**Filter fan unit for control cabinets**

**Who needs it and why**
- Cabinet builders must cool drives and power supplies with room air, without letting in dust and spray.
- The unit fits into the cabinet wall, draws room air through a replaceable filter and blows it inside. The warm air leaves by a separate outlet.

**Volume and price**
- 20,000 a year.
- A middle-priced product.

**Fit**
- Standard square cut-out, 292 x 292 mm. Everything behind the outer border passes through it from outside.
- Steel sheet of 1.5 to 3 mm: fitted without tools. Walls from 1 to 4 mm outside that range may need screws.
- Outer face at most 360 mm square, standing out at most 15 mm.
- At most 160 mm deep inside the cabinet, from the wall's inner face.
- Mass at most 4.5 kg.

**Performance**
- At least 750 m³/h, free blowing with a clean filter, at 50 Hz.
- 230 V, 50 and 60 Hz; at most 150 W at 50 Hz and 200 W at 60 Hz.
- Continuous running with the shaft horizontal.

**Protection and safety**
- IP55 from outside the cabinet.
- Inside the cabinet, openings and distances to moving blades follow ISO 13857.
- From outside, with the filter out, a 12 mm test finger must not get through.
- Protective earth on exposed metal. Plastics to flame class V0.
- If the fan is blocked, it must switch itself off before the windings are damaged.

**Installation and service**
- Screw terminals for live, neutral and earth, 0.75 to 2.5 mm², reached from inside.
- The filter is changed from outside with the cabinet shut, using no more than a screwdriver.
- The outer cover must not go back on upside down.

The designer's answer:

**What the wall and the air ask for**

The hole fixes the cross-section, and the 160 mm limit fixes the length. The unit hangs from thin sheet with its mass about 60 mm inside. At 5.7 kg that is 56 N x 0.06 m = 3.4 Nm, which pulls the bottom edge off the wall with about 12 N. Slats, filter, support grid and guard all resist the flow, so the fan itself must waste little pressure.

**Getting 750 m³/h through a 292 mm hole**

1. *The largest axial impeller that fits.* A 280 mm square fan housing passes the hole and takes a 250 mm impeller. Around a 108 mm hub, 750 m³/h then flows at 5.2 m/s. A 200 mm impeller would need 9.4 m/s, with over three times the dynamic pressure.

2. *Two poles.* The motor should run at about 2,500 rpm on 50 Hz. A four-pole motor at about 1,350 rpm would cut the same impeller's flow almost by half.

3. *The motor inside the hub.* From the rotor cup's face to its seat, the motor is 76 mm long. Behind blades about 40 mm deep, it would need 116 mm. Tray, carrier and guard leave only about 102 mm, so the rotor runs outside the stator and carries the blades.

4. *A capacitor motor.* The shaft needs an estimated 78 W, so a 150 W limit asks for 52% efficiency. A shaded-pole motor falls well short of that. An electronic motor would save power, but adds a converter to a middle-priced product.

**Holding on to sheet of any thickness**

5. *Eight moulded clips and a thick gasket.* The 291 mm tray enters the hole, and its clips bend inward and spring back. Their tips reach 2.7 mm behind the sheet. Screws alone would miss the tool-free target.

6. *The gasket takes up the range.* Each clip has one square tread, level with the crest of the 6 mm gasket. Sheet of 1.5 to 3 mm squeezes the gasket by its own thickness, 25 to 50%. A 3 mm gasket would be crushed flat by the thickest sheet. The clips relax fully after snapping in, so no lasting bend makes them creep.

7. *Screws for other walls.* Four blind countersinks inside the gasket line take 3.5 mm self-drilling screws, which need pilot holes in steel over about 2.2 mm. A 2.8 mm rib beside the gasket limits its squeeze.

**Keeping water out and fingers off**

8. *Louvres.* Eighteen slats rise inward at 45°, so water runs outward. Behind them lies a 12 mm polyester mat of class G2. The grille's collar presses 3.5 mm into the mat's edge, except at four notches for the barbs. Five slots of 14 x 2 mm drain the tray and also take the screwdriver.

9. *Support grid.* Cells 11 mm wide at the rear and 11.4 mm at the front keep the mat off the impeller and stop a 12 mm finger.

10. *Wire guard.* Nine rings leave gaps of 8 mm at most as drawn, over 20 mm from the blades. The outer three follow a 45° slope down to the housing. At the motor cable's notch the last gap would open to about 12 mm over a width of 13 mm, and the lead sleeve fills only its middle. A bent steel cover under one of the guard's screws therefore bridges the notch. It leaves a slot 7 mm high, from which a finger has about 22 mm to go to the blades; a slot of that height needs 20 mm.

11. *One way up.* Four barbs, 1.2 mm deep, hold the grille. Its upper guides are 250 mm apart and its lower ones 210 mm. Upside down, the lower pair butts on two ribs in the tray.

**The motor and its housing**

12. *One cast ring.* Bore, four struts and motor seat are one piece of aluminium A380. This keeps the 2 to 3 mm tip gap free of bracket joints, and carries motor heat into the air stream. A pressed ring with a separate motor bracket would add another fit to that gap.

13. *Stator.* It is 76 mm across and 30 mm long, with 16 slots and a 0.35 mm air gap. The main winding has 4 x 320 turns of 0.28 mm wire. At an estimated 0.34 A that is 5.5 A/mm².

14. *Rotor.* A drawn steel cup holds the core and its cast cage, and carries seven welded blades. The cage is A380, like the other castings. Its poor conductivity needs about twice the section of pure aluminium, which enlarges the rotor.

15. *Bearings.* Two 608 ball bearings stand 53 mm apart, centre to centre, with the rotor core inside that span. A wave spring preloads them with 40 N.

16. *A blocked fan.* A 150 °C bimetal switch on the winding cuts both phases.

**How each family is made at 20,000 a year**

- Grille, frame and carrier: injection-moulded PC-ABS V0 with 1° draft. Slides form the grille's barbs and the frame's clip treads.
- Gasket: soft polyurethane, foamed in place on the frame as a bead with a round crest.
- Wall ring and stator flange: die-cast. The ring needs four corner slides, then drilling and tapping. The flange has its bearing and stator seats turned.
- Cores: stamped, interlocked and ground. The cage is die-cast through the rotor core.
- Windings: wound in place over folded polyester film and varnished, with aramid paper between the phases.
- Cup and blades: pressed from DC01 steel, welded, painted and balanced.
- Hub and shaft: turned. The shaft is hardened and ground.
- Guard: bent wire and a blanked disc, resistance-welded and then plated.
- Notch cover: pressed from DC01 steel and plated.
- Mat: cut on a steel-rule die.
- Bought: bearings, wave spring, circlip, capacitor, thermal switch, terminal strip, grommet, label, screws and washers.

**Building it from the motor outward**

1. Line the stator slots. Wind the main phase, add the separators, wind the auxiliary phase, push in the wedges, fit the thermal switch and varnish.
2. Cast the cage. Weld hub and blades to the cup, press in the core, then the shaft.
3. Press the bearings into the stator flange's tube and the stator onto it. Pass the shaft through, then add the wave spring and circlip.
4. Screw the motor into the ring. Toothed washers bond it to the earthed casting.
5. Fit terminals, capacitor, earth lead and label, and tie the leads to a strut.
6. Screw on the guard, with the notch cover under the screw beside the cable, then the carrier.
7. Add the frame with its gasket, using eight tapping screws from the front. The mat later covers them.
8. Lay in the mat and snap on the grille.

**Check against the brief**

- Cut-out: met. The tray is 291 mm, and everything behind it is narrower; the clips bend in.
- Sheet of 1.5 to 3 mm without tools: not yet shown on fixed walls, **missed** on doors, which can slam and still need screws. On 3 mm sheet the rib leaves the clips only 6 - 3 - 2.8 = 0.2 mm of travel to snap in, so the tolerances of sheet, paint and mouldings have to be added up before release. The snap-in force is to be tested.
- Other walls from 1 to 4 mm: to be tested. In a 4 mm wall the clips stay bent, and only the screws hold.
- Outer face: met, 323 mm square against 360, standing out 10 mm at most against 15.
- Depth inside: met, 136 mm with clips and about 138 mm in a screwed 1 mm wall.
- Mass: **missed**. The estimate is 5.7 kg against 4.5 kg. The thick cast ring and the steel motor, enlarged for its A380 cage, cause the excess. To shed 1.2 kg before release, an electronic motor must replace this one, whose rotor core and cage alone weigh about 1.1 kg, and the ring needs thinner walls. Whether that is enough has to be worked out, and it brings in the converter that point 4 spares.
- Airflow: to be tested; 850 m³/h expected.
- Power: to be tested; about 135 W expected at 50 Hz and 179 W at 60 Hz.
- Continuous running: to be tested. At 60 Hz the main winding carries an estimated 0.51 A, or 8.3 A/mm², so this is the hot case.
- IP55 from outside: to be tested, with the drain slots open.
- ISO 13857 inside: met at the cable notch by its cover, not yet shown at the rings. Their widest gaps are just 8 mm; anything wider needs 80 mm to the blades, which are about 40 mm from the flat rings. These rings must be spaced closer, by at least the guard's tolerance.
- Test finger from outside: met; the cells are 11.4 mm wide at most.
- Protective earth: provided; continuity to be tested.
- Flame class: met by the V0 grade of grille, frame and carrier; to be tested for the terminal strip, gasket, mat and other small plastic parts.
- Blocked fan: to be tested.
- Terminals: met, with a 2.5 mm² strip on the ring.
- Filter change from outside: provided; a screwdriver in a drain slot levers off the grille, with a force that is still to be tested.
- Cover upside down: met by the guides and ribs.
- Price: not costed.

One more weak spot remains. If the tray settles 0.6 mm in its hole, the top clips keep only about 2.1 mm of reach, and a slammed door could shake the unit out. The top clips must reach further before release, by an amount that slam tests have to set, at the price of deeper recesses behind them, a grille collar cut back to clear these, and a higher snap-in force; until then, every door must have the screws as well. The model doesn't yet include any of the changes called for here: it still has the capacitor motor, the thick cast ring, the guard's 8 mm gaps and the top clips with their present reach.

design.py (build123d, millimetres) builds the pieces and their assembly, and ends with product, the parts list, where each made piece names the folder of its shop programs. Its other words: bodies: what moves as one, the first standing still; joins: how the copies of a body hold; joints: a tree, each at 0 in the pose drawn; after: joints that move first; order: each copy with the way it comes from, and how far; show: about six seconds of the product at work; stands: false if it is held, hung or bolted down; mounted: what a wall, door or bench holds; along: threaded on before the wire is fixed; limbs: a latch, tab or flap that bends as part of its piece; yearly: how many are made in a year; spec: the ratings, loads, sizes and flows of such a product; harnesses: wires and cables with their ends, holds and runs, cut to length. Part 1 of 2:

FILE: design.py
"""Filter fan for a control cabinet: 292 mm cut-out, 230 V, 135 W, 850 m3/h.

Every made piece has its z along the air flow. Depths count from the grille's face, motor sizes from the ring's front.
"""
from math import cos, radians, sin, tan

from build123d import *


DRAFT = 1
LEAN = tan(radians(DRAFT))
ON_BASE = (Align.CENTER, Align.CENTER, Align.MIN)

# Grille
FACE, PLATE, SKIRT_D, SKIRT_T = 323, 2.5, 5.5, 2
WINDOW_W, WINDOW_H, WINDOW_R = 280, 274, 8
SLATS, SLAT_PITCH, SLAT_EDGE, SLAT_D = 18, 14.9, 2.2, 12  # the slats rise at 45 degrees
DRAIN_W = 16
COLLAR_T, COLLAR_D, SLAT_RIB_PITCH = 1.6, 14, 70
CATCH_Y, CATCH_W, CATCH_AT, BARB_X, LEDGE_X = 74, 10, 26, 142.9, 141.7
CATCH_ANGLE = 60  # to the pull, so that the grille holds a knock and yet levers off
GUIDE_X, KEY_X, GUIDE_D = 125, 105, 21  # the upper and the lower pair of guides
WEEPS, WEEP_W, WEEP_T = (-125, -50, 0, 50, 125), 14, 2  # one for each trough between the clips

# Frame, for the standard panel cut-out 292 x 292: it snaps into walls of 1.5 to 3, and is screwed to others
TRAY, TRAY_WALL, TRAY_D, FLOOR = 291, 2.2, 31.5, 2.5
FLANGE, FLANGE_T = 318, 3
LUG, LUG_H = 7, 3.5
CELLS, CELL_PITCH, GRID_RIB, GRID_H = (20, 10), (13, 26), 2, 11.5  # too narrow for a finger
CLIP_ROOTS, CLIP_L, CLIP_H, CLIP_Y, CLIP_ROOM, RECESS_WALL = (44, 94), 36, 26, 143.1, 2.8, 1.3
ROOT_Y, TIP_Y = 145.3, 148.7  # a clip's tip reaches 2.7 behind the wall
STOP, STOP_R, STOP_T, STOP_H = (298, 308), 3, 1.5, 2.8  # the rib inside the gasket, which passes wide of clips and screws
GASKET_W, GASKET_T = 4, 6  # the wall squeezes it by its own thickness, 25 to 50 %
MAT_W, MAT_H, MAT_T, MAT_NOTCH = 285, 277, 12, (4, 14)

# Carrier
CARRIER, CARRIER_D, CARRIER_WALL, CARRIER_FLAT, CARRIER_CORNER = 288, 12, 3, 162, 2.5
POCKET_W, POCKET_X, PEG_X = 10, 123, 128
MOUTH, TIE_X, TIE_Y = 270, 135.5, 50

# Wall ring; its x runs through a corner
FAN, FAN_D, FAN_CORNERS, FAN_FLANGE, RING_R = 280, 80, 320, 2.5, 130.5
BOLT_R, PAD_H = 147.5, 6.5  # four M5 on the 208.6 square of 280 mm fans
HOLE_X, HOLE_Y, HOLE_D = 128.5, 65.5, 4.5  # the hole behind the terminal strip takes a tie for the supply cable
FLARE, GUSSET_Y, GUSSET_TIP, GUSSET_H = 12, 18, 154, 22
NOTCH_Y = (12, 25)
THROAT_R, BELL_R, SEAT_AT, SEAT_R, SEAT_T, CAP_R, STRUT_Y = 127, 135, 70, 52, 3, 18, 28
SHELF_R, SHELF_ANGLE = 134.3, 20  # pads for strip and capacitor
POLES, POLE_PITCH, STRIP_AT, STRIP_W, STRIP_H, ENTRY = 4, 10, 26, 18, 8, 4
EARTH_AT, LUG_T = 54, 0.8  # M4 ring lug
CAPACITOR, CAPACITOR_AT, TAB_AT, TAB_T = (28, 37, 18), 31, 56, 2
LABEL_AT, LABEL_L, LABEL_ANGLES = 24, 38, (50, 62)

# Two-pole external-rotor capacitor motor
STACK_AT, STACK, STATOR_D, TUBE_D, AIR_GAP = 14.5, 30, 76, 28, 0.35
SLOTS, TOOTH, SLOT_FOOT, SLOT_TOP, SLOT_MOUTH = 16, 4, 25.5, 35.3, 2
FILM, CUFF, WEDGE_TO = 0.3, 3, 28.6  # the cuff gives 3 of creepage from wire to iron, the wedge's lap 6
END_TURN, CROSSING, MAIN_R, AUX_R = 12.5, 3.5, (18, 25.4), (25.8, 36)  # enamelled wire fills under 60 % of each head
ROTOR_D, BARS, BAR_D, BAR_R, CORE_STOCK = 105.2, 26, 5.5, 42, 0.15
CAGE_R, END_RING = (38.8, 49), 15  # bars and rings are sized for A380, twice what pure aluminium needs
CUP_AT, CUP_D, CUP_T, CUP_H, CUP_MOUTH = -6, 108, 2, 71, 105.4
HUB_D, HUB_L, HUB_FLANGE_D, HUB_FLANGE_T, HUB_NOSE_D, HUB_NOSE_L = 20, 16, 30, 3, 12, 1.5
SHAFT_D, HUB_SEAT, JOURNAL_D, SHAFT_L, PRESS = 8, 8.02, 7.995, 82, 0.04  # r6 in the hub, h5 in the bearings
BEARING_D, BEARING_W, BEARING_SEAT = 22, 7, 21.985  # 608 C3 to ISO 15, in a seat N7 that grips up to a rise of 70 K
SPRING_H, GROOVE_W, GROOVE_D = 2.4, 0.95, 7  # the preload spring as fitted; groove to DIN 6799
MOTOR_BOLT_R, BOSS_H, DISC_T, LIP_AT, SPIGOT_D, SPIGOT_H = 29, 7, 3, 61, 29.5, 2
LEAD_HOLE, LEAD_HOLE_D = (27, 22), 9
BLADES, IMPELLER_D, BLADE_T, BLADE_AT = 7, 250, 1.2, 34
BLADE_R, BLADE_PITCH, BLADE_CAMBER, BLADE_SKEW = 88, 31, 110, 33
BLADE_PLAN = [(40, -15), (IMPELLER_D / 2, -48), (IMPELLER_D / 2, 40), (40, 14)]

# Guard
GUARD_H, RING_WIRE, SPOKE_WIRE, KNEE_R, KNEE_BEND, SLOPE = 21, 2, 4, 114, 6, 45
GUARD_RINGS, SKIRT_RINGS = (61, 71, 81, 91, 101, 111), (118, 123.5, 129)
DISC_R, DISC_SHEET, SPOKE_FROM, LEG_TURN, SPOKE_TURN = 53, 1, 43, 4.7, 4
COVER_X, COVER_Y, COVER_BEND = (132, 155), (-8, 7.5, 29), 1  # it steps down between leg and cable notch

GRID = CELLS[0] * CELL_PITCH[0] + GRID_RIB
RECESS_W, RECESS_H = CLIP_L + CLIP_ROOM, 2 * (TRAY / 2 - CLIP_Y + CLIP_ROOM)
RECESSES = [(x * (root - RECESS_W / 2), y * TRAY / 2) for root in CLIP_ROOTS for x in (1, -1) for y in (1, -1)]
CLIP_SPAN = 2 * CLIP_ROOTS[-1] + 2
GROOVE_AT, BEARING_AT = SEAT_AT + SPRING_H, CUP_AT + HUB_L
PILOT_D, PILOT_TO = TUBE_D - 0.1, BEARING_AT + BEARING_W + 4  # the stator grips behind the front bearing, and leaves its seat true
LUG_ROOM = 2 * LUG + 1.5
CARRIER_AT = PLATE + TRAY_D
RING_AT = CARRIER_AT + CARRIER_D
SPOKE_Z = GUARD_H - RING_WIRE - SPOKE_WIRE / 2
WASHER_T, WIDE_T, LOCK_T = 1, 1.2, 0.5


def pairs(x, y):
    """Eight places: two on each side of a square."""
    return [Rot(0, 0, side) * Pos(x, way * y) for side in range(0, 360, 90) for way in (1, -1)]


def slat_foot(k):
    """Height of the upper front edge of slat k; 0 is the sill."""
    return -WINDOW_H / 2 + k * SLAT_PITCH


def window(angle):
    """The grille's opening, narrowing toward the mat by angle."""
    with BuildPart() as room:
        with BuildSketch():
            RectangleRounded(WINDOW_W, WINDOW_H, WINDOW_R)
        extrude(amount=COLLAR_D)
        draft(room.faces().filter_by(Plane.XY, reverse=True), Plane.XY.offset(SLAT_D * (angle < 0)), angle)
    return room.part


def drains():
    """The sill stops short of both sides, so that water runs out."""
    end = WINDOW_W / 2 - DRAIN_W
    with BuildPart() as room:
        with BuildSketch(Plane.XZ.offset(SLAT_EDGE - slat_foot(1))):
            Polygon((end, 0), (FACE / 2, 0), (FACE / 2, COLLAR_D), (end - COLLAR_D * LEAN, COLLAR_D), align=None)
            mirror(about=Plane.YZ)
        extrude(amount=SLAT_PITCH)
    return room.part


def louvre_front():
    """The room over each slat, drafted toward the face."""
    with BuildPart() as room:
        with BuildSketch(Plane.YZ):
            for y in map(slat_foot, range(SLATS + 1)):
                Polygon((y, 0), (y + SLAT_PITCH - SLAT_EDGE, 0), (y + SLAT_D, SLAT_D), align=None)
        extrude(amount=FACE / 2, both=True)
        add(window(DRAFT), mode=Mode.INTERSECT)
        add(drains(), mode=Mode.SUBTRACT)
    return room.part


def louvre_back():
    """The room under each slat, drafted toward the mat, less three stiffening ribs."""
    teeth = [p for y in map(slat_foot, range(SLATS + 1)) for p in ((y - SLAT_EDGE, 0), (y - SLAT_EDGE + SLAT_D, SLAT_D), (y + SLAT_D, SLAT_D))]
    with BuildPart() as room:
        with BuildSketch(Plane.YZ):
            Polygon(*teeth, (teeth[-1][0], COLLAR_D), (teeth[0][0], COLLAR_D), align=None)
        extrude(amount=FACE / 2, both=True)
        add(drains())
        add(window(-DRAFT), mode=Mode.INTERSECT)
        with BuildSketch():
            with GridLocations(SLAT_RIB_PITCH, 0, 3, 1):
                Rectangle(1.6, FACE)
        extrude(amount=COLLAR_D, taper=DRAFT, mode=Mode.SUBTRACT)
    return room.part


def weeps():
    """Slots between grille and flange, from the tray's bottom out through the skirt. They drain the mat, and take a screwdriver to lever the grille off."""
    with BuildPart() as slots:
        with BuildSketch(Plane.YZ):
            front, inner = PLATE - 0.5, TRAY_WALL + 1 - TRAY / 2
            Polygon((inner, front), (inner, front + WEEP_T), (-FLANGE / 2, front + WEEP_T), (-FLANGE / 2, SKIRT_D), (-FACE / 2 - 1, SKIRT_D), (-FACE / 2 - 1, front), align=None)
        weep = extrude(amount=WEEP_W / 2, both=True, mode=Mode.PRIVATE)
        with Locations(*[(x, 0) for x in WEEPS]):
            add(weep)
    return slots.part


def catch_z(x):
    """Depth at x of the slope on which barb and ledge meet."""
    return CATCH_AT + (x - LEDGE_X) / tan(radians(CATCH_ANGLE))


def make_grille():
    inner, fit = WINDOW_W / 2, TRAY / 2 - TRAY_WALL - 0.2
    pad = [(inner + 1, PLATE), (fit, PLATE), (fit - 0.1, SKIRT_D), (inner + 1.8, SKIRT_D + 1)]
    barb = [(inner + COLLAR_T, catch_z(inner + COLLAR_T)), (BARB_X, catch_z(BARB_X)), (inner + 1.3, CATCH_AT + 4.5)]
    collar = WINDOW_H / 2 + COLLAR_T
    fin = [(collar - 1, PLATE), (fit, PLATE), (fit - 0.15, COLLAR_D), (collar + 1.3, GUIDE_D), (collar + 0.1, GUIDE_D), (collar, COLLAR_D), (collar - 1, COLLAR_D - 1)]
    with BuildPart() as grille:
        with BuildSketch():
            RectangleRounded(FACE, FACE, 3)
        extrude(amount=SKIRT_D)
        draft(grille.faces().filter_by(Plane.XY, reverse=True), Plane.XY.offset(SKIRT_D), -DRAFT)
        fillet(grille.edges().group_by(Axis.Z)[0], 2)
        with BuildSketch(Plane.XY.offset(SKIRT_D)):
            RectangleRounded(FACE - 2 * SKIRT_T + 1, FACE - 2 * SKIRT_T + 1, 1.5)
        extrude(amount=PLATE - SKIRT_D, taper=10, mode=Mode.SUBTRACT)
        add(weeps(), mode=Mode.SUBTRACT)
        with BuildSketch(Plane.XY.offset(PLATE)):
            RectangleRounded(WINDOW_W + 2 * COLLAR_T, WINDOW_H + 2 * COLLAR_T, WINDOW_R + COLLAR_T)
        extrude(amount=COLLAR_D - PLATE, taper=DRAFT)
        chamfer(grille.edges().group_by(Axis.Z)[-1], 0.6)
        with BuildPart(mode=Mode.PRIVATE) as guide:  # it enters the tray ahead of the collar, and lifts the grille to the middle
            with BuildSketch(Plane.YZ):
                Polygon(*fin, align=None)
            extrude(amount=COLLAR_T, both=True)
            with BuildSketch(Plane.XY.offset(PLATE)):
                Rectangle(COLLAR_T, FACE)
            extrude(amount=GUIDE_D, taper=0.6, mode=Mode.INTERSECT)
        for turn, x in ((0, GUIDE_X), (180, KEY_X)):
            with Locations(Rot(0, 0, turn)), GridLocations(2 * x, 0, 2, 1):
                add(guide.part)
        with BuildPart(mode=Mode.PRIVATE) as catch:  # a centring pad, an arm and its barb
            with BuildSketch(Plane.XZ):
                Polygon(*pad, *barb, (inner + 0.3, CATCH_AT + 4.5), (inner + 0.1, COLLAR_D - 1), align=None)
            extrude(amount=CATCH_W, both=True)
            with BuildSketch(Plane.XY.offset(PLATE)):
                Rectangle(FACE, CATCH_W)
            extrude(amount=TRAY_D, taper=DRAFT, mode=Mode.INTERSECT)
        with PolarLocations(0, 2), GridLocations(0, 2 * CATCH_Y, 1, 2):
            add(catch.part)
        add(louvre_front(), mode=Mode.SUBTRACT)
        add(louvre_back(), mode=Mode.SUBTRACT)
    return grille.part


def in_quarters(shape):
    """The shape and its three mirror images about the two middle planes."""
    half = [shape, shape.mirror(Plane.YZ)]
    return half + [s.mirror(Plane.XZ) for s in half]


def wing_clip(root):
    """A ramp and one square tread, level with the gasket's crest. It bends in about its root, and is free of strain once it holds."""
    tread, rear = FLANGE_T + GASKET_T, FLANGE_T + CLIP_H
    back = lambda z: (CLIP_Y + (z - FLANGE_T) * LEAN, z)
    with BuildPart() as clip:
        for x, y in ((root + 0.5, ROOT_Y), (root - 4, ROOT_Y), (root - CLIP_L, TIP_Y)):
            with BuildSketch(Plane.YZ.offset(x)):
                Polygon(back(tread - 0.1), (y, tread), (y, tread + 1.5), (ROOT_Y - 0.3, rear), back(rear), align=None)
        loft(ruled=True)
    return clip.part


def stop_grown(by):
    return [size + 2 * by for size in STOP]


def knock_outs():
    """Blind countersinks inside the gasket, which 3.5 mm self-drilling screws pierce."""
    with BuildPart() as sinks:
        with GridLocations(*stop_grown(-STOP_R), 2, 2):
            Cone(3.7, 1.7, 2, align=ON_BASE)
            Cone(1.9, 1.7, FLANGE_T + STOP_H - 1, align=ON_BASE)
    return sinks.part


def catch_window():
    """Opening in the floor under a ledge that the grille's barb snaps behind."""
    outer, top = TRAY / 2 - TRAY_WALL - 0.3, CATCH_AT - PLATE
    with BuildPart() as opening:
        with BuildSketch(Plane.XZ.offset(-CATCH_Y)):
            Polygon((LEDGE_X - 2.5, top), (LEDGE_X, top), (outer, catch_z(outer) - PLATE), (outer + 0.15, TRAY_D), (LEDGE_X - 2.7, TRAY_D), align=None)
        extrude(amount=CATCH_W, both=True)
        with BuildSketch(Plane.XY.offset(TRAY_D)):
            with Locations((0, CATCH_Y)):
                Rectangle(FACE, CATCH_W + 1)
        extrude(amount=-TRAY_D / 2, taper=DRAFT, mode=Mode.INTERSECT)
    return opening.part


def tray_room():
    """The mat's room; the wall steps in behind each clip and stays closed."""
    with BuildPart() as room:
        with BuildSketch():
            RectangleRounded(TRAY - 2 * TRAY_WALL, TRAY - 2 * TRAY_WALL, 1)
            with Locations(*RECESSES):
                Rectangle(RECESS_W + 2 * RECESS_WALL, RECESS_H + 2 * RECESS_WALL, mode=Mode.SUBTRACT)
            with Locations((KEY_X, TRAY / 2), (-KEY_X, TRAY / 2)):  # keys: the lower guides of a grille that is upside down butt on them
                Rectangle(RECESS_WALL, RECESS_H + 2 * RECESS_WALL, mode=Mode.SUBTRACT)
        extrude(amount=TRAY_D - FLOOR, taper=DRAFT)
    return room.part


def make_frame():
    floor = TRAY_D - FLOOR
    back = TRAY - 2 * LEAN * (TRAY_D - FLANGE_T)
    with BuildPart() as frame:
        with BuildSketch():
            RectangleRounded(FLANGE, FLANGE, 1.5)
        extrude(amount=FLANGE_T, taper=DRAFT)
        with BuildSketch(Plane.XY.offset(FLANGE_T)):
            RectangleRounded(TRAY, TRAY, 1.5)
        extrude(amount=TRAY_D - FLANGE_T + LUG_H, taper=DRAFT)
        with BuildSketch(Plane.XY.offset(TRAY_D)):  # leaves the four corner lugs
            Rectangle(back - 2 * TRAY_WALL, back - 2 * TRAY_WALL)
            Rectangle(back - 2 * LUG, FACE)
            Rectangle(FACE, back - 2 * LUG)
        extrude(amount=LUG_H, taper=-DRAFT, mode=Mode.SUBTRACT)
        add(tray_room(), mode=Mode.SUBTRACT)
        with BuildSketch(Plane.XY.offset(FLANGE_T)):
            with Locations(*RECESSES):
                Rectangle(RECESS_W, RECESS_H)
        extrude(amount=TRAY_D, taper=-DRAFT, mode=Mode.SUBTRACT)
        for root in CLIP_ROOTS:
            add(in_quarters(wing_clip(root)))
        with BuildSketch(Plane.XY.offset(FLANGE_T)):  # this rib places the gasket and limits its squeeze
            RectangleRounded(*STOP, STOP_R)
            Rectangle(*stop_grown(-STOP_T), mode=Mode.SUBTRACT)
            Rectangle(CLIP_SPAN + 4, FACE, mode=Mode.SUBTRACT)
            with GridLocations(*stop_grown(-STOP_R), 2, 2):
                Circle(STOP_R)
        extrude(amount=STOP_H)
        add(knock_outs(), mode=Mode.SUBTRACT)
        add(weeps().moved(Pos(0, 0, -PLATE)), mode=Mode.SUBTRACT)
        with BuildSketch(Plane.XY.offset(floor)):  # the slats press the mat on this grid, whose rim seals it
            Rectangle(GRID, GRID)
        extrude(amount=FLOOR - GRID_H, taper=DRAFT)
        with BuildSketch(Plane.XY.offset(TRAY_D)):
            Rectangle(*(pitch - GRID_RIB for pitch in CELL_PITCH))
        cell = extrude(amount=-GRID_H, taper=-DRAFT, mode=Mode.PRIVATE)
        with GridLocations(*CELL_PITCH, *CELLS):
            add(cell, mode=Mode.SUBTRACT)
        with Locations((0, 0, TRAY_D)):  # foot of the sprue
            Cone(3.2, 3, LUG_H, align=ON_BASE)
        with BuildSketch(Plane.XZ.offset(-CATCH_Y)):
            top = CATCH_AT - PLATE
            Polygon((LEDGE_X, top), (LEDGE_X + 0.05, top - 1), (LEDGE_X + 1.4, top - 5), (LEDGE_X + 1.4, catch_z(LEDGE_X + 1.4) - PLATE), align=None)
        add(in_quarters(extrude(amount=CATCH_W / 2, both=True, mode=Mode.PRIVATE)))
        add(in_quarters(catch_window()), mode=Mode.SUBTRACT)
        with Locations(*[Pos(0, 0, floor) * place for place in pairs(TIE_X, TIE_Y)]):
            Cylinder(2, FLOOR, align=ON_BASE, mode=Mode.SUBTRACT)
    return frame.part


def make_gasket():
    """A bead with a round crest, high and soft enough for a hand to squeeze."""
    with BuildPart() as gasket:
        with BuildSketch():
            RectangleRounded(*stop_grown(GASKET_W), STOP_R + GASKET_W)
            RectangleRounded(*STOP, STOP_R, mode=Mode.SUBTRACT)
        extrude(amount=GASKET_T, taper=2)
        fillet(gasket.edges().group_by(Axis.Z)[-1], 1.7)
    return gasket.part


def make_filter_mat():
    with BuildPart() as mat:
        with BuildSketch():
            RectangleRounded(MAT_W, MAT_H, 3)
            with GridLocations(MAT_W, 2 * CATCH_Y, 2, 2):
                RectangleRounded(2 * MAT_NOTCH[0], MAT_NOTCH[1], 2, mode=Mode.SUBTRACT)
        extrude(amount=MAT_T)
    return mat.part


def carrier_corners(drop):
    """What the four sloping corners take off the carrier, lowered by drop."""
    knee, tip = (CARRIER + CARRIER_FLAT) / 2 * cos(radians(45)), CARRIER * cos(radians(45))
    with BuildPart() as wedge:
        with BuildSketch(Plane.XZ):
            Polygon((knee, CARRIER_D - drop), (tip, CARRIER_CORNER - drop), (tip, CARRIER_D), align=None)
        extrude(amount=CARRIER_FLAT / 2, both=True)
    return [Rot(0, 0, corner) * wedge.part for corner in range(45, 360, 90)]


def carrier_room():
    """The hollow that leads the air from the square grid to the round mouth."""
    inside, deep = CARRIER - 2 * CARRIER_WALL, CARRIER_D - CARRIER_WALL
    with BuildPart() as room:
        with BuildSketch():
            Rectangle(inside, inside)
            with GridLocations(TRAY, TRAY, 2, 2):
                Rectangle(LUG_ROOM + 2 * CARRIER_WALL, LUG_ROOM + 2 * CARRIER_WALL, mode=Mode.SUBTRACT)
            with GridLocations(0, TRAY, 1, 2):
                Rectangle(CLIP_SPAN + 2 * CARRIER_WALL, RECESS_H + 2 * CARRIER_WALL, mode=Mode.SUBTRACT)
            with Locations(*pairs(CARRIER / 2, CATCH_Y)):
                Rectangle(CARRIER - 2 * POCKET_X + 5, POCKET_W + 5, mode=Mode.SUBTRACT)
        extrude(amount=deep, taper=DRAFT)
        add(carrier_corners(CARRIER_WALL), mode=Mode.SUBTRACT)
        with Locations(*pairs(TIE_X, TIE_Y)):
            Cone(3.5, 3.7, deep, align=ON_BASE, mode=Mode.SUBTRACT)
            Cone(1.45, 1.35, deep, align=ON_BASE)
    return room.part


def make_carrier():
    with BuildPart() as carrier:
        with BuildSketch():
            Rectangle(CARRIER, CARRIER)
            with GridLocations(TRAY, TRAY, 2, 2):  # room for the frame's lugs
                Rectangle(LUG_ROOM, LUG_ROOM, mode=Mode.SUBTRACT)
            with GridLocations(0, TRAY, 1, 2):  # the rim steps in with the frame's wall behind the clips
                Rectangle(CLIP_SPAN, RECESS_H, mode=Mode.SUBTRACT)
        extrude(amount=CARRIER_D, taper=DRAFT)
        add(carrier_corners(0), mode=Mode.SUBTRACT)
        add(carrier_room(), mode=Mode.SUBTRACT)
        with BuildSketch(Plane.XY.offset(CARRIER_WALL)):
            with Locations(*pairs(CARRIER / 2, CATCH_Y)):
                Rectangle(CARRIER - 2 * POCKET_X, POCKET_W)
        extrude(amount=CARRIER_D, taper=-DRAFT, mode=Mode.SUBTRACT)
        with Locations(*[Pos(0, 0, CARRIER_WALL) * place for place in pairs(PEG_X, CATCH_Y)]):  # pegs that locate the fan
            Cone(1.9, 1.7, CARRIER_D - CARRIER_WALL + 2, align=ON_BASE)
        with BuildSketch(Plane.XY.offset(CARRIER_D - CARRIER_WALL)):
            Circle(MOUTH / 2)
            with PolarLocations(BOLT_R, 4, 45):
                Circle(2.75)
        extrude(amount=CARRIER_WALL, taper=-DRAFT, mode=Mode.SUBTRACT)
    return carrier.part


def ring_outline():
    """Half the ring's outside as (r, z), from the flange's edge to the barrel; the flange is drafted for the slides."""
    return [(FAN_CORNERS / 2, FAN_FLANGE), (BELL_R + 1, FAN_FLANGE + 0.5), (RING_R, FLARE)]


def ring_corner(gussets, high, rib_head=True):
    """Screw pad, gussets and rib head of one corner, standing on a flange at z = 0."""
    root = RING_R - 4
    with BuildPart() as corner:
        for r, h in ((7.5, PAD_H - 1.5), (5.5, PAD_H)):
            with BuildSketch(Plane.XY.offset(1)):
                Polygon((root, -r - 1), (BOLT_R, -r), (BOLT_R, r), (root, r + 1), align=None)
                with Locations((BOLT_R, 0)):
                    Circle(r)
            step = extrude(amount=h, mode=Mode.PRIVATE)
            add(step.split(Plane((BOLT_R, 0, h), z_dir=(LEAN, 0, 1)), Keep.BOTTOM))
        fins = [(y, (2, high + 2), GUSSET_TIP, (2, 3.2)) for y in gussets] + [(0, (12, 31), 143, (13, 22))] * rib_head
        for y, foot, reach, tip in fins:
            for x, (z0, z1), wide in ((root, foot, 2.8), (reach, tip, 1.5)):
                with BuildSketch(Plane.YZ.offset(x)):
                    with Locations((y, (z0 + z1) / 2)):
                        Rectangle(wide, z1 - z0)
            loft()
    return corner.part


def ring_air():
    """The air's way through the ring, round the motor seat and its four struts."""
    with BuildPart() as air:
        with BuildSketch(Plane.XZ) as bore:
            Polygon((0, 0), (BELL_R, 0), (THROAT_R + 1, FAN_D - SEAT_AT - 1), (THROAT_R, SEAT_AT), (BELL_R, FAN_D), (0, FAN_D), align=None)
            fillet(bore.vertices().sort_by(Axis.Y)[2], 10)
        revolve(axis=Axis.Z)
        with Locations((0, 0, SEAT_AT)):
            Cone(SEAT_R, SEAT_R - 0.5, FAN_D - SEAT_AT, align=ON_BASE, mode=Mode.SUBTRACT)
        with BuildSketch(Plane.YZ):
            with Locations((STRUT_Y, SEAT_AT)):
                Trapezoid(6, FAN_D - SEAT_AT, 84, align=(Align.CENTER, Align.MIN))
        strut = extrude(amount=FAN / 2, mode=Mode.PRIVATE)
        with PolarLocations(0, 4):
            add(strut, mode=Mode.SUBTRACT)
    return air.part


def cable_notch():
    """Where the motor cable leaves the ring."""
    with BuildPart() as notch:
        with BuildSketch(Plane.XY.offset(SEAT_AT + SEAT_T)):
            with Locations((THROAT_R - 10, sum(NOTCH_Y) / 2)):
                Rectangle(FAN_D, NOTCH_Y[1] - NOTCH_Y[0], align=(Align.MIN, Align.CENTER))
        extrude(amount=FAN_D - SEAT_AT, taper=-2)
    return notch.part


def on_shelf(side, z, lift=0):
    """A place on the terminal strip's (1) or the capacitor's (-1) shelf: z outward, y along the fan's axis."""
    return Rot(0, 0, side * SHELF_ANGLE) * Plane((SHELF_R + lift, 0, z), x_dir=(0, 1, 0), z_dir=(1, 0, 0)).location


STRIP_SCREWS = (STRIP_AT - POLE_PITCH, STRIP_AT + POLE_PITCH)
SHELF_HOLES = [(1, z, 3) for z in STRIP_SCREWS] + [(1, EARTH_AT, 4), (-1, TAB_AT, 4)]


def ring_casting():
    front = ring_outline()
    rear = [(r, FAN_D - z) for r, z in reversed(front)]
    middle, floor = Plane.XY.offset(FAN_D / 2), SEAT_AT + SEAT_T
    inlet_corner = ring_corner((-GUSSET_Y, GUSSET_Y), FLARE + 2, rib_head=False)
    outlet_corner = ring_corner((-GUSSET_Y, GUSSET_Y), GUSSET_H).mirror(middle)
    cable_corner = ring_corner((-GUSSET_Y,), GUSSET_H).mirror(middle)
    with BuildPart() as ring:
        with BuildSketch(Plane.XZ) as section:
            Polygon((0, 0), (FAN_CORNERS / 2, 0), *front, *rear, (FAN_CORNERS / 2, FAN_D), (0, FAN_D), align=None)
            fillet(section.vertices().filter_by(lambda v: RING_R - 1 < v.X < FAN / 2), 4)
        revolve(axis=Axis.Z)
        Box(FAN, FAN, FAN_D, rotation=(0, 0, 45), align=ON_BASE, mode=Mode.INTERSECT)
        with PolarLocations(0, 4):
            add(inlet_corner)
        with PolarLocations(0, 3, 90, 270):
            add(outlet_corner)
        add(cable_corner)
        for turn, reach in ((0, RING_R + 4), (45, FAN / 2)):  # low ribs in the corners, high ones on the flats
            flank = [(RING_R - 1, 3), (RING_R + 0.8, 1.5), (reach, 1.1)]
            with BuildSketch(Plane.XY.offset(1)):
                with PolarLocations(0, 4, turn):
                    Polygon(*[(x, -y) for x, y in flank], *reversed(flank), align=None)
            extrude(amount=FAN_D - 2)
        for side in (1, -1):
            with BuildSketch(on_shelf(side, FAN_D / 2 - 4)):
                Rectangle(8, 54)
            extrude(amount=THROAT_R + 1.5 - SHELF_R, taper=-25)
        add(ring_air(), mode=Mode.SUBTRACT)
        add(cable_notch(), mode=Mode.SUBTRACT)
        with BuildSketch(Plane.XZ) as hollows:  # the seat is a dish, with a cap that centres the motor's spigot
            Polygon((CAP_R, floor), (SEAT_R - 3.5, floor), (SEAT_R - 3, FAN_D), (CAP_R - 0.5, FAN_D), align=None)
            Polygon((0, SEAT_AT), (CAP_R - 3, SEAT_AT), (CAP_R - 3.5, FAN_D - SEAT_T), (0, FAN_D - SEAT_T), align=None)
            fillet(hollows.vertices().filter_by(lambda v: v.X > 1 and SEAT_AT + 1 < v.Y < FAN_D - 1), 1)
        revolve(axis=Axis.Z, mode=Mode.SUBTRACT)
        with BuildSketch(Plane.XY.offset(floor + 1)):  # gap in its rim for the cable
            with Locations((SEAT_R - 8, LEAD_HOLE[1] - 1.5)):
                Rectangle(20, 8)
        extrude(amount=FAN_D - floor, taper=-3, mode=Mode.SUBTRACT)
        with BuildSketch(Plane.XY.offset(SEAT_AT)):
            with PolarLocations(MOTOR_BOLT_R, 4):
                Circle(HOLE_D / 2)
            with Locations(LEAD_HOLE):
                Circle(LEAD_HOLE_D / 2 + 2)
        extrude(amount=SEAT_T, taper=-3, mode=Mode.SUBTRACT)
        for z, places in ((0, pairs(PEG_X, CATCH_Y)), (FAN_D - 3, pairs(HOLE_X, HOLE_Y))):
            with Locations(*[Pos(0, 0, z) * Rot(0, 0, 45) * place for place in places]):
                Cylinder(HOLE_D / 2, 3, align=ON_BASE, mode=Mode.SUBTRACT)
    return ring.part


def make_wall_ring():
    with BuildPart() as ring:
        add(ring_casting())
        with Locations((0, 0, 0), (0, 0, FAN_D)), PolarLocations(BOLT_R, 4):
            Cylinder(2.5, 2 * PAD_H + 1, mode=Mode.SUBTRACT)
        for side, z, d in SHELF_HOLES:
            with Locations(on_shelf(side, z)):
                Hole(d / 2, SHELF_R - THROAT_R + 1)
    return ring.part


def flange_disc():
    """Disc, lip and screw bosses of the stator flange. The cup's rim runs round the lip, as a labyrinth."""
    with BuildPart() as disc:
        with Locations((0, 0, LIP_AT)):
            Cone(SEAT_R, SEAT_R - 0.4, SEAT_AT - LIP_AT, align=ON_BASE)
            Cone(SEAT_R - 2.2, SEAT_R - 2.7, SEAT_AT - LIP_AT - DISC_T, align=ON_BASE, mode=Mode.SUBTRACT)
        with Locations((0, 0, SEAT_AT - BOSS_H)), PolarLocations(MOTOR_BOLT_R, 4):
            Cone(4, 4.4, BOSS_H - DISC_T, align=ON_BASE)
        fillet(disc.edges().group_by(Axis.Z)[-2].filter_by(GeomType.CIRCLE), 1)
        with Locations((*LEAD_HOLE, SEAT_AT - DISC_T)):
            Cylinder(LEAD_HOLE_D / 2, DISC_T, align=ON_BASE, mode=Mode.SUBTRACT)
    return disc.part


TUBE_BORE = [(9.8, SEAT_AT - BEARING_W), (9.3, STACK_AT + STACK), (9.8, BEARING_AT + BEARING_W)]  # cored from both ends
TUBE_NECK = [(15.1, STACK_AT + STACK), (15.5, SEAT_AT - DISC_T), (15.5, SEAT_AT)]


def make_stator_flange():
    seat, pilot, tube, spigot, rear = BEARING_SEAT / 2, PILOT_D / 2, (TUBE_D + PRESS) / 2, SPIGOT_D / 2, SEAT_AT + SPIGOT_H
    with BuildPart() as flange:
        add(flange_disc())
        Cylinder(TUBE_NECK[0][0], SEAT_AT, align=ON_BASE, mode=Mode.SUBTRACT)
        with BuildSketch(Plane.XZ):
            Polygon((pilot - 0.5, BEARING_AT), (pilot, BEARING_AT + 1.5), (pilot, PILOT_TO), (tube, PILOT_TO + 1), (tube, STACK_AT + STACK), *TUBE_NECK,
                    (spigot, SEAT_AT), (spigot, rear - 0.5), (spigot - 0.5, rear), (seat + 0.3, rear), (seat, rear - 0.8), (seat, SEAT_AT - BEARING_W),
                    *TUBE_BORE, (seat, BEARING_AT + BEARING_W), (seat, BEARING_AT + 0.8), (seat + 0.3, BEARING_AT), align=None)
        revolve(axis=Axis.Z)
        with Locations((0, 0, SEAT_AT)), PolarLocations(MOTOR_BOLT_R, 4):
            Hole(2, BOSS_H)
    return flange.part


HALF_SLOT, SKIN = radians(180 / SLOTS), FILM / 2 + 0.02
LINER_FOLD, WEDGE_FOLD = (SLOT_FOOT + SKIN, SKIN, SLOT_TOP - SKIN), (SLOT_TOP - SKIN, SKIN + FILM, WEDGE_TO)
MAIN_BELT, BELT_ARC = (SLOTS / 4 - 1) * 180 / SLOTS, 82


def slot_turn(crest, inset, end):
    """A U in the stator slot on the x axis, inset from the teeth: its round reaches to x = crest, its legs to x = end."""
    way = 1 if crest > end else -1
    radius = (crest * sin(HALF_SLOT) - TOOTH / 2 - inset) / (1 + way * sin(HALF_SLOT))
    flank = lambda x, side: (x, side * (x * tan(HALF_SLOT) - (TOOTH / 2 + inset) / cos(HALF_SLOT)))
    touch = crest - radius * (way + sin(HALF_SLOT))
    with BuildLine() as turn:
        Line(flank(end, -1), flank(touch, -1))
        ThreePointArc(flank(touch, -1), (crest, 0), flank(touch, 1))
        Line(flank(touch, 1), flank(end, 1))
    return turn.wire()


def make_stator_core(stock=0):
    with BuildSketch() as slot:
        with BuildLine():
            add(turn := slot_turn(SLOT_FOOT, 0, SLOT_TOP))
            Line(turn @ 1, turn @ 0)
        make_face()
        with Locations((STATOR_D / 2, 0)):
            Rectangle(8, SLOT_MOUTH)
    with BuildPart() as core:
        with BuildSketch():
            Circle(STATOR_D / 2 + stock)
            Circle(TUBE_D / 2 - stock, mode=Mode.SUBTRACT)
            with PolarLocations(0, SLOTS):
                add(slot.sketch, mode=Mode.SUBTRACT)
        extrude(amount=STACK)
    return core.part


def folded_film(crest, inset, end):
    """A channel of film that stands out of both ends of the core."""
    with BuildPart() as film:
        with BuildSketch(Plane.XY.offset(-CUFF)):
            trace(slot_turn(crest, inset, end), line_width=FILM)
        extrude(amount=STACK + 2 * CUFF)
    return film.part


def make_slot_insulator():
    return folded_film(*LINER_FOLD)


def make_slot_wedge():
    """It shuts the slot's mouth; its legs lap inside the insulator."""
    return folded_film(*WEDGE_FOLD)


def over_belts(outer, high, arc):
    """Two opposite sectors outside the main winding's head."""
    with BuildPart() as sectors:
        with BuildSketch(Plane.XZ.rotated((0, 0, -arc / 2))):
            with Locations((MAIN_R[1] - 2, 0)):
                Rectangle(outer - MAIN_R[1] + 2, high, align=Align.MIN)
        revolve(axis=Axis.Z, revolution_arc=arc)
        mirror(about=Plane.YZ)
    return sectors.part


def make_phase_separator():
    """A collar between the two heads, with two flaps over the main coils where they cross under the auxiliary ones."""
    with BuildPart() as paper:
        Cylinder(MAIN_R[1] + 0.05 + FILM, END_TURN, align=ON_BASE)
        with Locations((0, 0, CROSSING)):
            add(over_belts(AUX_R[1], FILM, BELT_ARC + 6))
        add(over_belts(AUX_R[1], CROSSING, BELT_ARC + 1), mode=Mode.SUBTRACT)
        Hole(MAIN_R[1] + 0.05)
    return paper.part


def winding(first, radii, rise):
    """One phase: two belts of four slots, and its heads between the radii, which begin rise beyond the cuffs."""
    sides = [Rot(0, 0, (first + k) * 360 / SLOTS + belt) for belt in (0, 180) for k in range(SLOTS // 4)]
    with BuildSketch() as coil:
        with BuildLine():
            add(turn := slot_turn(SLOT_TOP - SKIN - FILM / 2, SKIN + 1.5 * FILM, WEDGE_TO))
            ThreePointArc(turn @ 1, (SLOT_FOOT + SKIN + FILM / 2, 0), turn @ 0)
        make_face()
    with BuildPart() as phase:
        with BuildSketch(Plane.XY.offset(STACK / 2)), Locations(*sides):
            add(coil.sketch)
        extrude(amount=STACK / 2 + CUFF + rise, both=True)
        with BuildSketch(Plane.XZ) as heads:
            with Locations((sum(radii) / 2, STACK / 2)), GridLocations(0, STACK + 2 * CUFF + END_TURN + rise, 1, 2):
                Rectangle(radii[1] - radii[0], END_TURN - rise)
            fillet(heads.vertices().group_by(Axis.Y)[0] + heads.vertices().group_by(Axis.Y)[-1], 1.5)
        revolve(axis=Axis.Z)
    return phase.part


def make_main_winding():
    """Wound first: its coils are pressed inward as they leave the slots."""
    with BuildPart() as main:
        add(winding(0, MAIN_R, 0))
        with Locations(*[Pos(0, 0, z) * Rot(0, 0, MAIN_BELT) for z in (-CUFF - CROSSING, STACK + CUFF)]):
            add(over_belts(SLOT_TOP, CROSSING, BELT_ARC))
    return main.part


def make_auxiliary_winding():
    return winding(SLOTS // 4, AUX_R, CROSSING + FILM)


CORE_SEAT = [(ROTOR_D / 2 + PRESS - 0.25, 0), (ROTOR_D / 2 + PRESS, 1.5), (ROTOR_D / 2 + PRESS, STACK)]  # with a lead-in


def make_rotor_core(stock=0):
    bore = STATOR_D / 2 + AIR_GAP - stock
    seat = [(CORE_SEAT[-1][0] + stock, z) for z in (0, STACK)] if stock else CORE_SEAT
    with BuildPart() as core:
        with BuildSketch(Plane.XZ):
            Polygon((bore, 0), *seat, (bore, STACK), align=None)
        revolve(axis=Axis.Z)
        with PolarLocations(BAR_R, BARS):
            Hole(BAR_D / 2)
    return core.part


def make_rotor_cage():
    with BuildPart() as cage:
        with PolarLocations(BAR_R, BARS):
            Cylinder(BAR_D / 2, STACK, align=ON_BASE)
        with BuildSketch(Plane.XZ):
            for z, way in ((0, -1), (STACK, 1)):
                Polygon((CAGE_R[0], z), (CAGE_R[1], z), (CAGE_R[1] - 0.4, z + way * END_RING), (CAGE_R[0] + 0.6, z + way * END_RING), align=None)
        revolve(axis=Axis.Z)
    return cage.part


def cup_form(inset, height):
    """The cup's outside (inset 0) or its inside, as a solid."""
    with BuildPart() as form:
        with Locations((0, 0, inset)):
            Cylinder(CUP_D / 2 - inset, height - inset, align=ON_BASE)
        fillet(form.edges().sort_by(Axis.Z)[0], 4 * CUP_T - inset)
    return form.part


LEDGE_AT = STACK_AT - CUP_AT
CUP_BORE = [(ROTOR_D / 2, LEDGE_AT), (ROTOR_D / 2, LEDGE_AT + STACK), (CUP_MOUTH / 2, LEDGE_AT + STACK + 2), (CUP_MOUTH / 2, CUP_H - 1), (CUP_MOUTH / 2 + 0.3, CUP_H)]


def make_rotor_cup():
    with BuildPart() as cup:
        add(cup_form(0, CUP_H))
        add(cup_form(CUP_T, CUP_H), mode=Mode.SUBTRACT)
        with BuildSketch(Plane.XZ):  # the wider mouth leads the core in straight, to its seat and a ledge
            Polygon((0, LEDGE_AT), *CUP_BORE, (0, CUP_H), align=None)
        revolve(axis=Axis.Z, mode=Mode.SUBTRACT)
        Hole(HUB_D / 2 + 0.05)
    return cup.part


def make_rotor_hub():
    with BuildPart() as hub:
        Cylinder(HUB_D / 2, HUB_L - HUB_NOSE_L, align=ON_BASE)
        with Locations((0, 0, CUP_T)):
            Cylinder(HUB_FLANGE_D / 2, HUB_FLANGE_T, align=ON_BASE)
        Cylinder(HUB_NOSE_D / 2, HUB_L, align=ON_BASE)
        with Locations((0, 0, HUB_L)):
            CounterSinkHole(SHAFT_D / 2, SHAFT_D / 2 + 0.3, counter_sink_angle=90)
    return hub.part


def make_shaft():
    with BuildPart() as shaft:
        Cylinder(JOURNAL_D / 2, SHAFT_L, align=ON_BASE)
        Cylinder(HUB_SEAT / 2, HUB_L - HUB_NOSE_L, align=ON_BASE)
        chamfer(shaft.edges().group_by(Axis.Z)[0] + shaft.edges().group_by(Axis.Z)[-1], 0.5)
        with BuildSketch(Plane.XY.offset(GROOVE_AT - CUP_AT)):
            Circle(SHAFT_D)
            Circle(GROOVE_D / 2, mode=Mode.SUBTRACT)
        extrude(amount=GROOVE_W, mode=Mode.SUBTRACT)
    return shaft.part


def blade_form(radius):
    """The blade lies on a cylinder whose skewed axis gives both camber and twist: about 40 degrees at the root, 23 at the tip."""
    with BuildPart() as form:
        with Locations(Pos(BLADE_R, 0, 0) * Rot(BLADE_PITCH, 0, 0) * Rot(0, 0, BLADE_SKEW) * Pos(0, 0, BLADE_CAMBER) * Rot(0, 90, 0)):
            Cylinder(radius, 2 * FAN)
    return form.part


def make_blade():
    with BuildPart() as blade:
        with BuildSketch() as plan:
            Polygon(*BLADE_PLAN, align=None)
            Circle(IMPELLER_D / 2, mode=Mode.INTERSECT)
            fillet(plan.vertices().filter_by(lambda v: v.X > BLADE_R), 10)
            Circle(CUP_D / 2, mode=Mode.SUBTRACT)
        extrude(amount=BLADE_AT, both=True)
        add(blade_form(BLADE_CAMBER + BLADE_T), mode=Mode.INTERSECT)
        add(blade_form(BLADE_CAMBER), mode=Mode.SUBTRACT)
    return blade.part


def guard_ring(radius):
    with BuildPart() as ring:
        Torus(radius, RING_WIRE / 2)
    return ring.part


def slope_z(r, off=0):
    """Height at r of the spokes' slope, or of a line that lies off outside it."""
    return SPOKE_Z - (r - KNEE_R) * tan(radians(SLOPE)) + off / cos(radians(SLOPE))


FOOT_R = KNEE_R + (SPOKE_Z - SPOKE_WIRE / 2) / tan(radians(SLOPE))
SPOKE_TO = SKIRT_RINGS[-1] - 1.5


def hairpin(way, turn):
    """Wire that runs out along the way (r, z), turns about, and comes back beside itself."""
    before, end = (Vector(r, 0, z) for r, z in way[-2:])
    with BuildPart() as wire:
        with BuildLine() as path:
            for y in (-turn, turn):
                FilletPolyline(*[(r, y, z) for r, z in way], radius=KNEE_BEND)
            ThreePointArc(end - (0, turn, 0), end + (end - before).normalized() * turn, end + (0, turn, 0))
        with BuildSketch(Plane((SPOKE_FROM, -turn, SPOKE_Z), z_dir=(1, 0, 0))):
            Circle(SPOKE_WIRE / 2)
        sweep(path=path.wire())
    return wire.part


def make_guard_spoke():
    return hairpin([(SPOKE_FROM, SPOKE_Z), (KNEE_R, SPOKE_Z), (SPOKE_TO, slope_z(SPOKE_TO))], SPOKE_TURN)


def make_guard_leg():
    """Its turn takes the screw."""
    return hairpin([(SPOKE_FROM, SPOKE_Z), (KNEE_R, SPOKE_Z), (FOOT_R, SPOKE_WIRE / 2), (BOLT_R, SPOKE_WIRE / 2)], LEG_TURN)


def make_guard_disc():
    with BuildPart() as disc:
        Cylinder(DISC_R, DISC_SHEET, align=ON_BASE)
    return disc.part


def make_notch_cover():
    """Bent sheet in place of one guard washer. It bridges the cable notch, which a finger could enter."""
    (near, far), (edge, step, end), top = COVER_X, COVER_Y, SPOKE_WIRE + WIDE_T
    with BuildPart() as cover:
        with BuildSketch(Plane.YZ.offset(near)) as section:
            Polygon((edge, SPOKE_WIRE), (step, SPOKE_WIRE), (step, 0), (end, 0), (end, WIDE_T), (step + WIDE_T, WIDE_T), (step + WIDE_T, top), (edge, top), align=None)
            fillet(section.vertices().filter_by(lambda v: step - 1 < v.X < step + 2 and 1 < v.Y < top - 0.5), COVER_BEND)
            fillet(section.vertices().filter_by(lambda v: step - 1 < v.X < step + 2 and not 1 < v.Y < top - 0.5), COVER_BEND + WIDE_T)
        extrude(amount=far - near)
        with Locations((BOLT_R, 0)):
            Hole(2.65)
    return cover.part


def washer(bore, outside, thick):
    with BuildPart() as ring:
        Cylinder(outside / 2, thick, align=ON_BASE)
        Hole(bore / 2)
    return ring.part


def pan_screw(d, length, head, high):
    with BuildPart() as screw:
        Cylinder(head / 2, high, align=ON_BASE)
        fillet(screw.edges().sort_by(Axis.Z)[-1], high / 2)
        with BuildSketch(Plane.XY.offset(high)):
            Rectangle(head / 2, d / 5)
            Rectangle(d / 5, head / 2)
        extrude(amount=-high / 2, mode=Mode.SUBTRACT)
        with Locations((0, 0, -length)):
            Cylinder(d / 2, length, align=ON_BASE)
    return screw.part


def make_bearing_outer():
    with BuildPart() as ring:
        add(washer(12.6, BEARING_D, BEARING_W))
        with Locations((0, 0, 0), (0, 0, BEARING_W)):  # the shields lie below the faces
            Cylinder(9.5, 0.6, mode=Mode.SUBTRACT)
    return ring.part


def make_circlip():
    with BuildPart() as clip:
        add(washer(GROOVE_D, 14, 0.9))
        Box(14, 5.8, 2, align=(Align.MIN, Align.CENTER, Align.CENTER), mode=Mode.SUBTRACT)
    return clip.part


def make_grommet():
    with BuildPart() as grommet:
        Cylinder(LEAD_HOLE_D / 2, DISC_T, align=ON_BASE)
        with Locations((0, 0, -1), (0, 0, DISC_T)):
            Cylinder(LEAD_HOLE_D / 2 + 1.5, 1, align=ON_BASE)
        Hole(3)
    return grommet.part


SWITCH = (7, 14, 3.5)


def make_thermal_switch():
    with BuildPart() as switch:
        Box(*SWITCH, align=ON_BASE)
        fillet(switch.edges().filter_by(Axis.Y), 1)
    return switch.part


def make_terminal_strip():
    with BuildPart() as strip:
        with GridLocations(0, POLE_PITCH, 1, POLES):
            Box(STRIP_W, 7, STRIP_H, align=ON_BASE)
        Box(7, POLE_PITCH * (POLES - 1), STRIP_H, align=ON_BASE)
        with GridLocations(STRIP_W / 2, POLE_PITCH, 2, POLES):
            Cylinder(3, STRIP_H + 6, align=ON_BASE)
        with Locations((0, 0, STRIP_H + 6)), GridLocations(STRIP_W / 2, POLE_PITCH, 2, POLES):
            Hole(2.2, 4)
        with GridLocations(0, 2 * POLE_PITCH, 1, 2):
            Hole(1.6)
        with Locations((0, 0, STRIP_H / 2)), GridLocations(STRIP_W, POLE_PITCH, 2, POLES):
            Cylinder(2.2, 2 * ENTRY, rotation=(0, 90, 0), mode=Mode.SUBTRACT)
    return strip.part


def make_capacitor():
    with BuildPart() as capacitor:
        Box(*CAPACITOR, align=ON_BASE)
        fillet(capacitor.edges().filter_by(Axis.X), 2)
        with BuildSketch():
            SlotCenterToCenter(2 * (TAB_AT - CAPACITOR_AT), 10, rotation=90)
            split(bisect_by=Plane.XZ, keep=Keep.BOTTOM)
        extrude(amount=TAB_T)
        with Locations((0, TAB_AT - CAPACITOR_AT)):
            Hole(HOLE_D / 2)
    return capacitor.part


def make_label():
    with BuildPart() as label:
        with BuildSketch(Plane.XZ):
            with Locations((RING_R, 0)):
                Rectangle(0.15, LABEL_L, align=Align.MIN)
        revolve(axis=Axis.Z, revolution_arc=LABEL_ANGLES[1] - LABEL_ANGLES[0])
    return label.part

AXIS = Plane((0, 0, FACE / 2), x_dir=(0, 1, 0), z_dir=(1, 0, 0)).location
RING = AXIS * Pos(0, 0, RING_AT) * Rot(0, 0, 45)
GUARD = RING * Pos(0, 0, FAN_D)
FLIP = Rot(180, 0, 0)
STATOR, ROTOR = RING * Pos(0, 0, STACK_AT), RING * Pos(0, 0, CUP_AT)
HEAD_AT = STACK_AT + STACK + CUFF + END_TURN
SWITCH_AT = Rot(0, 0, 125) * Pos(sum(MAIN_R) / 2, 0, HEAD_AT)

if __name__ == "__main__":
    corners = [Rot(0, 0, turn) for turn in range(0, 360, 90)]
    slots = [STATOR * Rot(0, 0, k * 360 / SLOTS) for k in range(SLOTS)]
    insulator, wedge, separator = make_slot_insulator(), make_slot_wedge(), make_phase_separator()
    blade, spoke, leg = make_blade(), make_guard_spoke(), make_guard_leg()
    outer, inner = make_bearing_outer(), washer(SHAFT_D, 12.5, BEARING_W)
    m3, m4, m4_short, m5 = pan_screw(3, 14, 5.6, 2.4), pan_screw(4, 10, 8, 3.1), pan_screw(4, 8, 8, 3.1), pan_screw(5, 10, 9.5, 3.7)
    m5_long, tapping = pan_screw(5, 12, 9.5, 3.7), pan_screw(3.5, 9.5, 6.6, 2.9)
    m5_washer, m5_wide, m5_lock, toothed = washer(5.3, 10, WASHER_T), washer(5.3, 15, WIDE_T), washer(5.3, 10, LOCK_T), washer(4.3, 8, LOCK_T)
    on_spokes = GUARD * Pos(0, 0, GUARD_H - RING_WIRE / 2)
    on_slope = [GUARD * Pos(0, 0, slope_z(r, (RING_WIRE + SPOKE_WIRE) / 2 + 0.03)) for r in SKIRT_RINGS]
    under_carrier = RING * Pos(0, 0, -CARRIER_WALL)
    assembly = Compound(children=[
        AXIS * make_grille(),  # Grille-1
        AXIS * Pos(0, 0, CARRIER_AT - GRID_H - MAT_T) * make_filter_mat(),  # Filter mat-1
        AXIS * Pos(0, 0, PLATE) * make_frame(),  # Frame-1
        AXIS * Pos(0, 0, PLATE + FLANGE_T) * make_gasket(),  # Gasket-1
        AXIS * Pos(0, 0, CARRIER_AT) * make_carrier(),  # Carrier-1
        *[AXIS * Pos(0, 0, CARRIER_AT - FLOOR) * place * FLIP * tapping for place in pairs(TIE_X, TIE_Y)],  # Frame screw
        RING * make_wall_ring(),  # Wall ring-1
        *[under_carrier * c * Pos(BOLT_R, 0) * FLIP * m5_washer for c in corners],  # Fan washer
        *[under_carrier * c * Pos(BOLT_R, 0, -WASHER_T) * FLIP * m5_lock for c in corners],  # Fan spring washer
        *[under_carrier * c * Pos(BOLT_R, 0, -WASHER_T - LOCK_T) * FLIP * m5 for c in corners],  # Fan screw
        RING * make_stator_flange(),  # Stator flange-1
        *[RING * c * Pos(MOTOR_BOLT_R, 0, SEAT_AT + SEAT_T) * toothed for c in corners],  # Motor washer
        *[RING * c * Pos(MOTOR_BOLT_R, 0, SEAT_AT + SEAT_T + LOCK_T) * m4 for c in corners],  # Motor screw
        STATOR * make_stator_core(),  # Stator core-1
        *[place * insulator for place in slots],  # Slot insulator
        *[place * wedge for place in slots],  # Slot wedge
        *[STATOR * Rot(0, 0, MAIN_BELT) * end * separator for end in (Pos(0, 0, -CUFF) * FLIP, Pos(0, 0, STACK + CUFF))],  # Phase separator
        STATOR * make_main_winding(),  # Main winding-1
        STATOR * make_auxiliary_winding(),  # Auxiliary winding-1
        RING * SWITCH_AT * make_thermal_switch(),  # Thermal switch-1
        RING * Pos(*LEAD_HOLE, SEAT_AT - DISC_T) * make_grommet(),  # Grommet-1
        *[RING * Pos(0, 0, z) * outer for z in (BEARING_AT, SEAT_AT - BEARING_W)],  # Bearing outer ring
        *[RING * Pos(0, 0, z) * inner for z in (BEARING_AT, SEAT_AT - BEARING_W)],  # Bearing inner ring
        ROTOR * make_shaft(),  # Shaft-1
        RING * Pos(0, 0, SEAT_AT) * washer(8.5, 12, SPRING_H),  # Wave washer-1
        RING * Pos(0, 0, GROOVE_AT) * make_circlip(),  # Circlip-1
        ROTOR * make_rotor_hub(),  # Rotor hub-1
        ROTOR * make_rotor_cup(),  # Rotor cup-1
        STATOR * make_rotor_core(),  # Rotor core-1
        STATOR * make_rotor_cage(),  # Rotor cage-1
        *[RING * Rot(0, 0, k * 360 / BLADES) * Pos(0, 0, BLADE_AT) * blade for k in range(BLADES)],  # Blade
        RING * on_shelf(1, STRIP_AT) * make_terminal_strip(),  # Terminal strip-1
        *[RING * on_shelf(1, z, STRIP_H) * washer(3.2, 7, LOCK_T) for z in STRIP_SCREWS],  # Strip washer
        *[RING * on_shelf(1, z, STRIP_H + LOCK_T) * m3 for z in STRIP_SCREWS],  # Strip screw
        RING * on_shelf(1, EARTH_AT) * toothed,  # Earth washer-1
        RING * on_shelf(1, EARTH_AT, LOCK_T + LUG_T) * m4_short,  # Earth screw-1
        RING * on_shelf(-1, CAPACITOR_AT) * make_capacitor(),  # Capacitor-1
        RING * on_shelf(-1, TAB_AT, TAB_T) * washer(4.3, 9, LOCK_T),  # Capacitor washer-1
        RING * on_shelf(-1, TAB_AT, TAB_T + LOCK_T) * m4_short,  # Capacitor screw-1
        RING * Rot(0, 0, LABEL_ANGLES[0]) * Pos(0, 0, LABEL_AT) * make_label(),  # Rating label-1
        *[GUARD * c * leg for c in corners],  # Guard leg
        *[GUARD * c * Rot(0, 0, 45) * spoke for c in corners],  # Guard spoke
        GUARD * Pos(0, 0, GUARD_H - RING_WIRE) * make_guard_disc(),  # Guard disc-1
        on_spokes * guard_ring(GUARD_RINGS[0]),  # Guard ring A-1
        on_spokes * guard_ring(GUARD_RINGS[1]),  # Guard ring B-1
        on_spokes * guard_ring(GUARD_RINGS[2]),  # Guard ring C-1
        on_spokes * guard_ring(GUARD_RINGS[3]),  # Guard ring D-1
        on_spokes * guard_ring(GUARD_RINGS[4]),  # Guard ring E-1
        on_spokes * guard_ring(GUARD_RINGS[5]),  # Guard ring F-1
        on_slope[0] * guard_ring(SKIRT_RINGS[0]),  # Guard ring G-1
        on_slope[1] * guard_ring(SKIRT_RINGS[1]),  # Guard ring H-1
        on_slope[2] * guard_ring(SKIRT_RINGS[2]),  # Guard ring I-1
        GUARD * make_notch_cover(),  # Notch cover-1
        *[GUARD * c * Pos(BOLT_R, 0, SPOKE_WIRE) * m5_wide for c in corners[1:]],  # Guard washer
        *[GUARD * c * Pos(BOLT_R, 0, SPOKE_WIRE + WIDE_T) * m5_lock for c in corners],  # Guard spring washer
        *[GUARD * c * Pos(BOLT_R, 0, SPOKE_WIRE + WIDE_T + LOCK_T) * m5_long for c in corners],  # Guard screw
    ])


def copies(name, count):
    return [f"{name}-{k + 1}" for k in range(count)]


def made(name, material, finish, **more):
    return {name: {"folder": name.lower().replace(" ", "_"), "material": material, "finish": finish, **more}}


def put(names, way=None, travel=30, **more):
    """A step of the order: from the front (-1), from the rear (1) or along a vector."""
    step = {"put": [names] if isinstance(names, str) else names, **more}
    return step if way is None else {**step, "from": [way, 0, 0] if way in (1, -1) else way, "travel": travel}


def at(x, y, z, place=Location()):
    """A point of the ring, or of a place on it, in the product's frame."""
    return [round(v, 3) for v in (RING * place * Pos(x, y, z)).position]


def along(x, y, z, place=Location()):
    return [round(a - b, 3) for a, b in zip(at(x, y, z, place), at(0, 0, 0, place))]


GREY, BLACK, PLATED = "#cbcbca plastic", "black paint", "chrome"
RINGS = [f"Guard ring {letter}" for letter in "ABCDEFGHI"]
TOOTHED = {"bought": "toothed washer DIN 6797 M4", "material": "spring steel", "finish": "zinc steel", "grams": 0.2}
CLIP_BEND = 4.4
CLIPS = {f"{level} {side} {place} clip": (root, x, y) for level, y in (("top", 1), ("bottom", -1)) for side, x in (("left", 1), ("right", -1))
         for place, root in zip(("inner", "outer"), CLIP_ROOTS)}
LINERS, WEDGES, PHASES = copies("Slot insulator", SLOTS), copies("Slot wedge", SLOTS), ("Main winding-1", "Auxiliary winding-1")
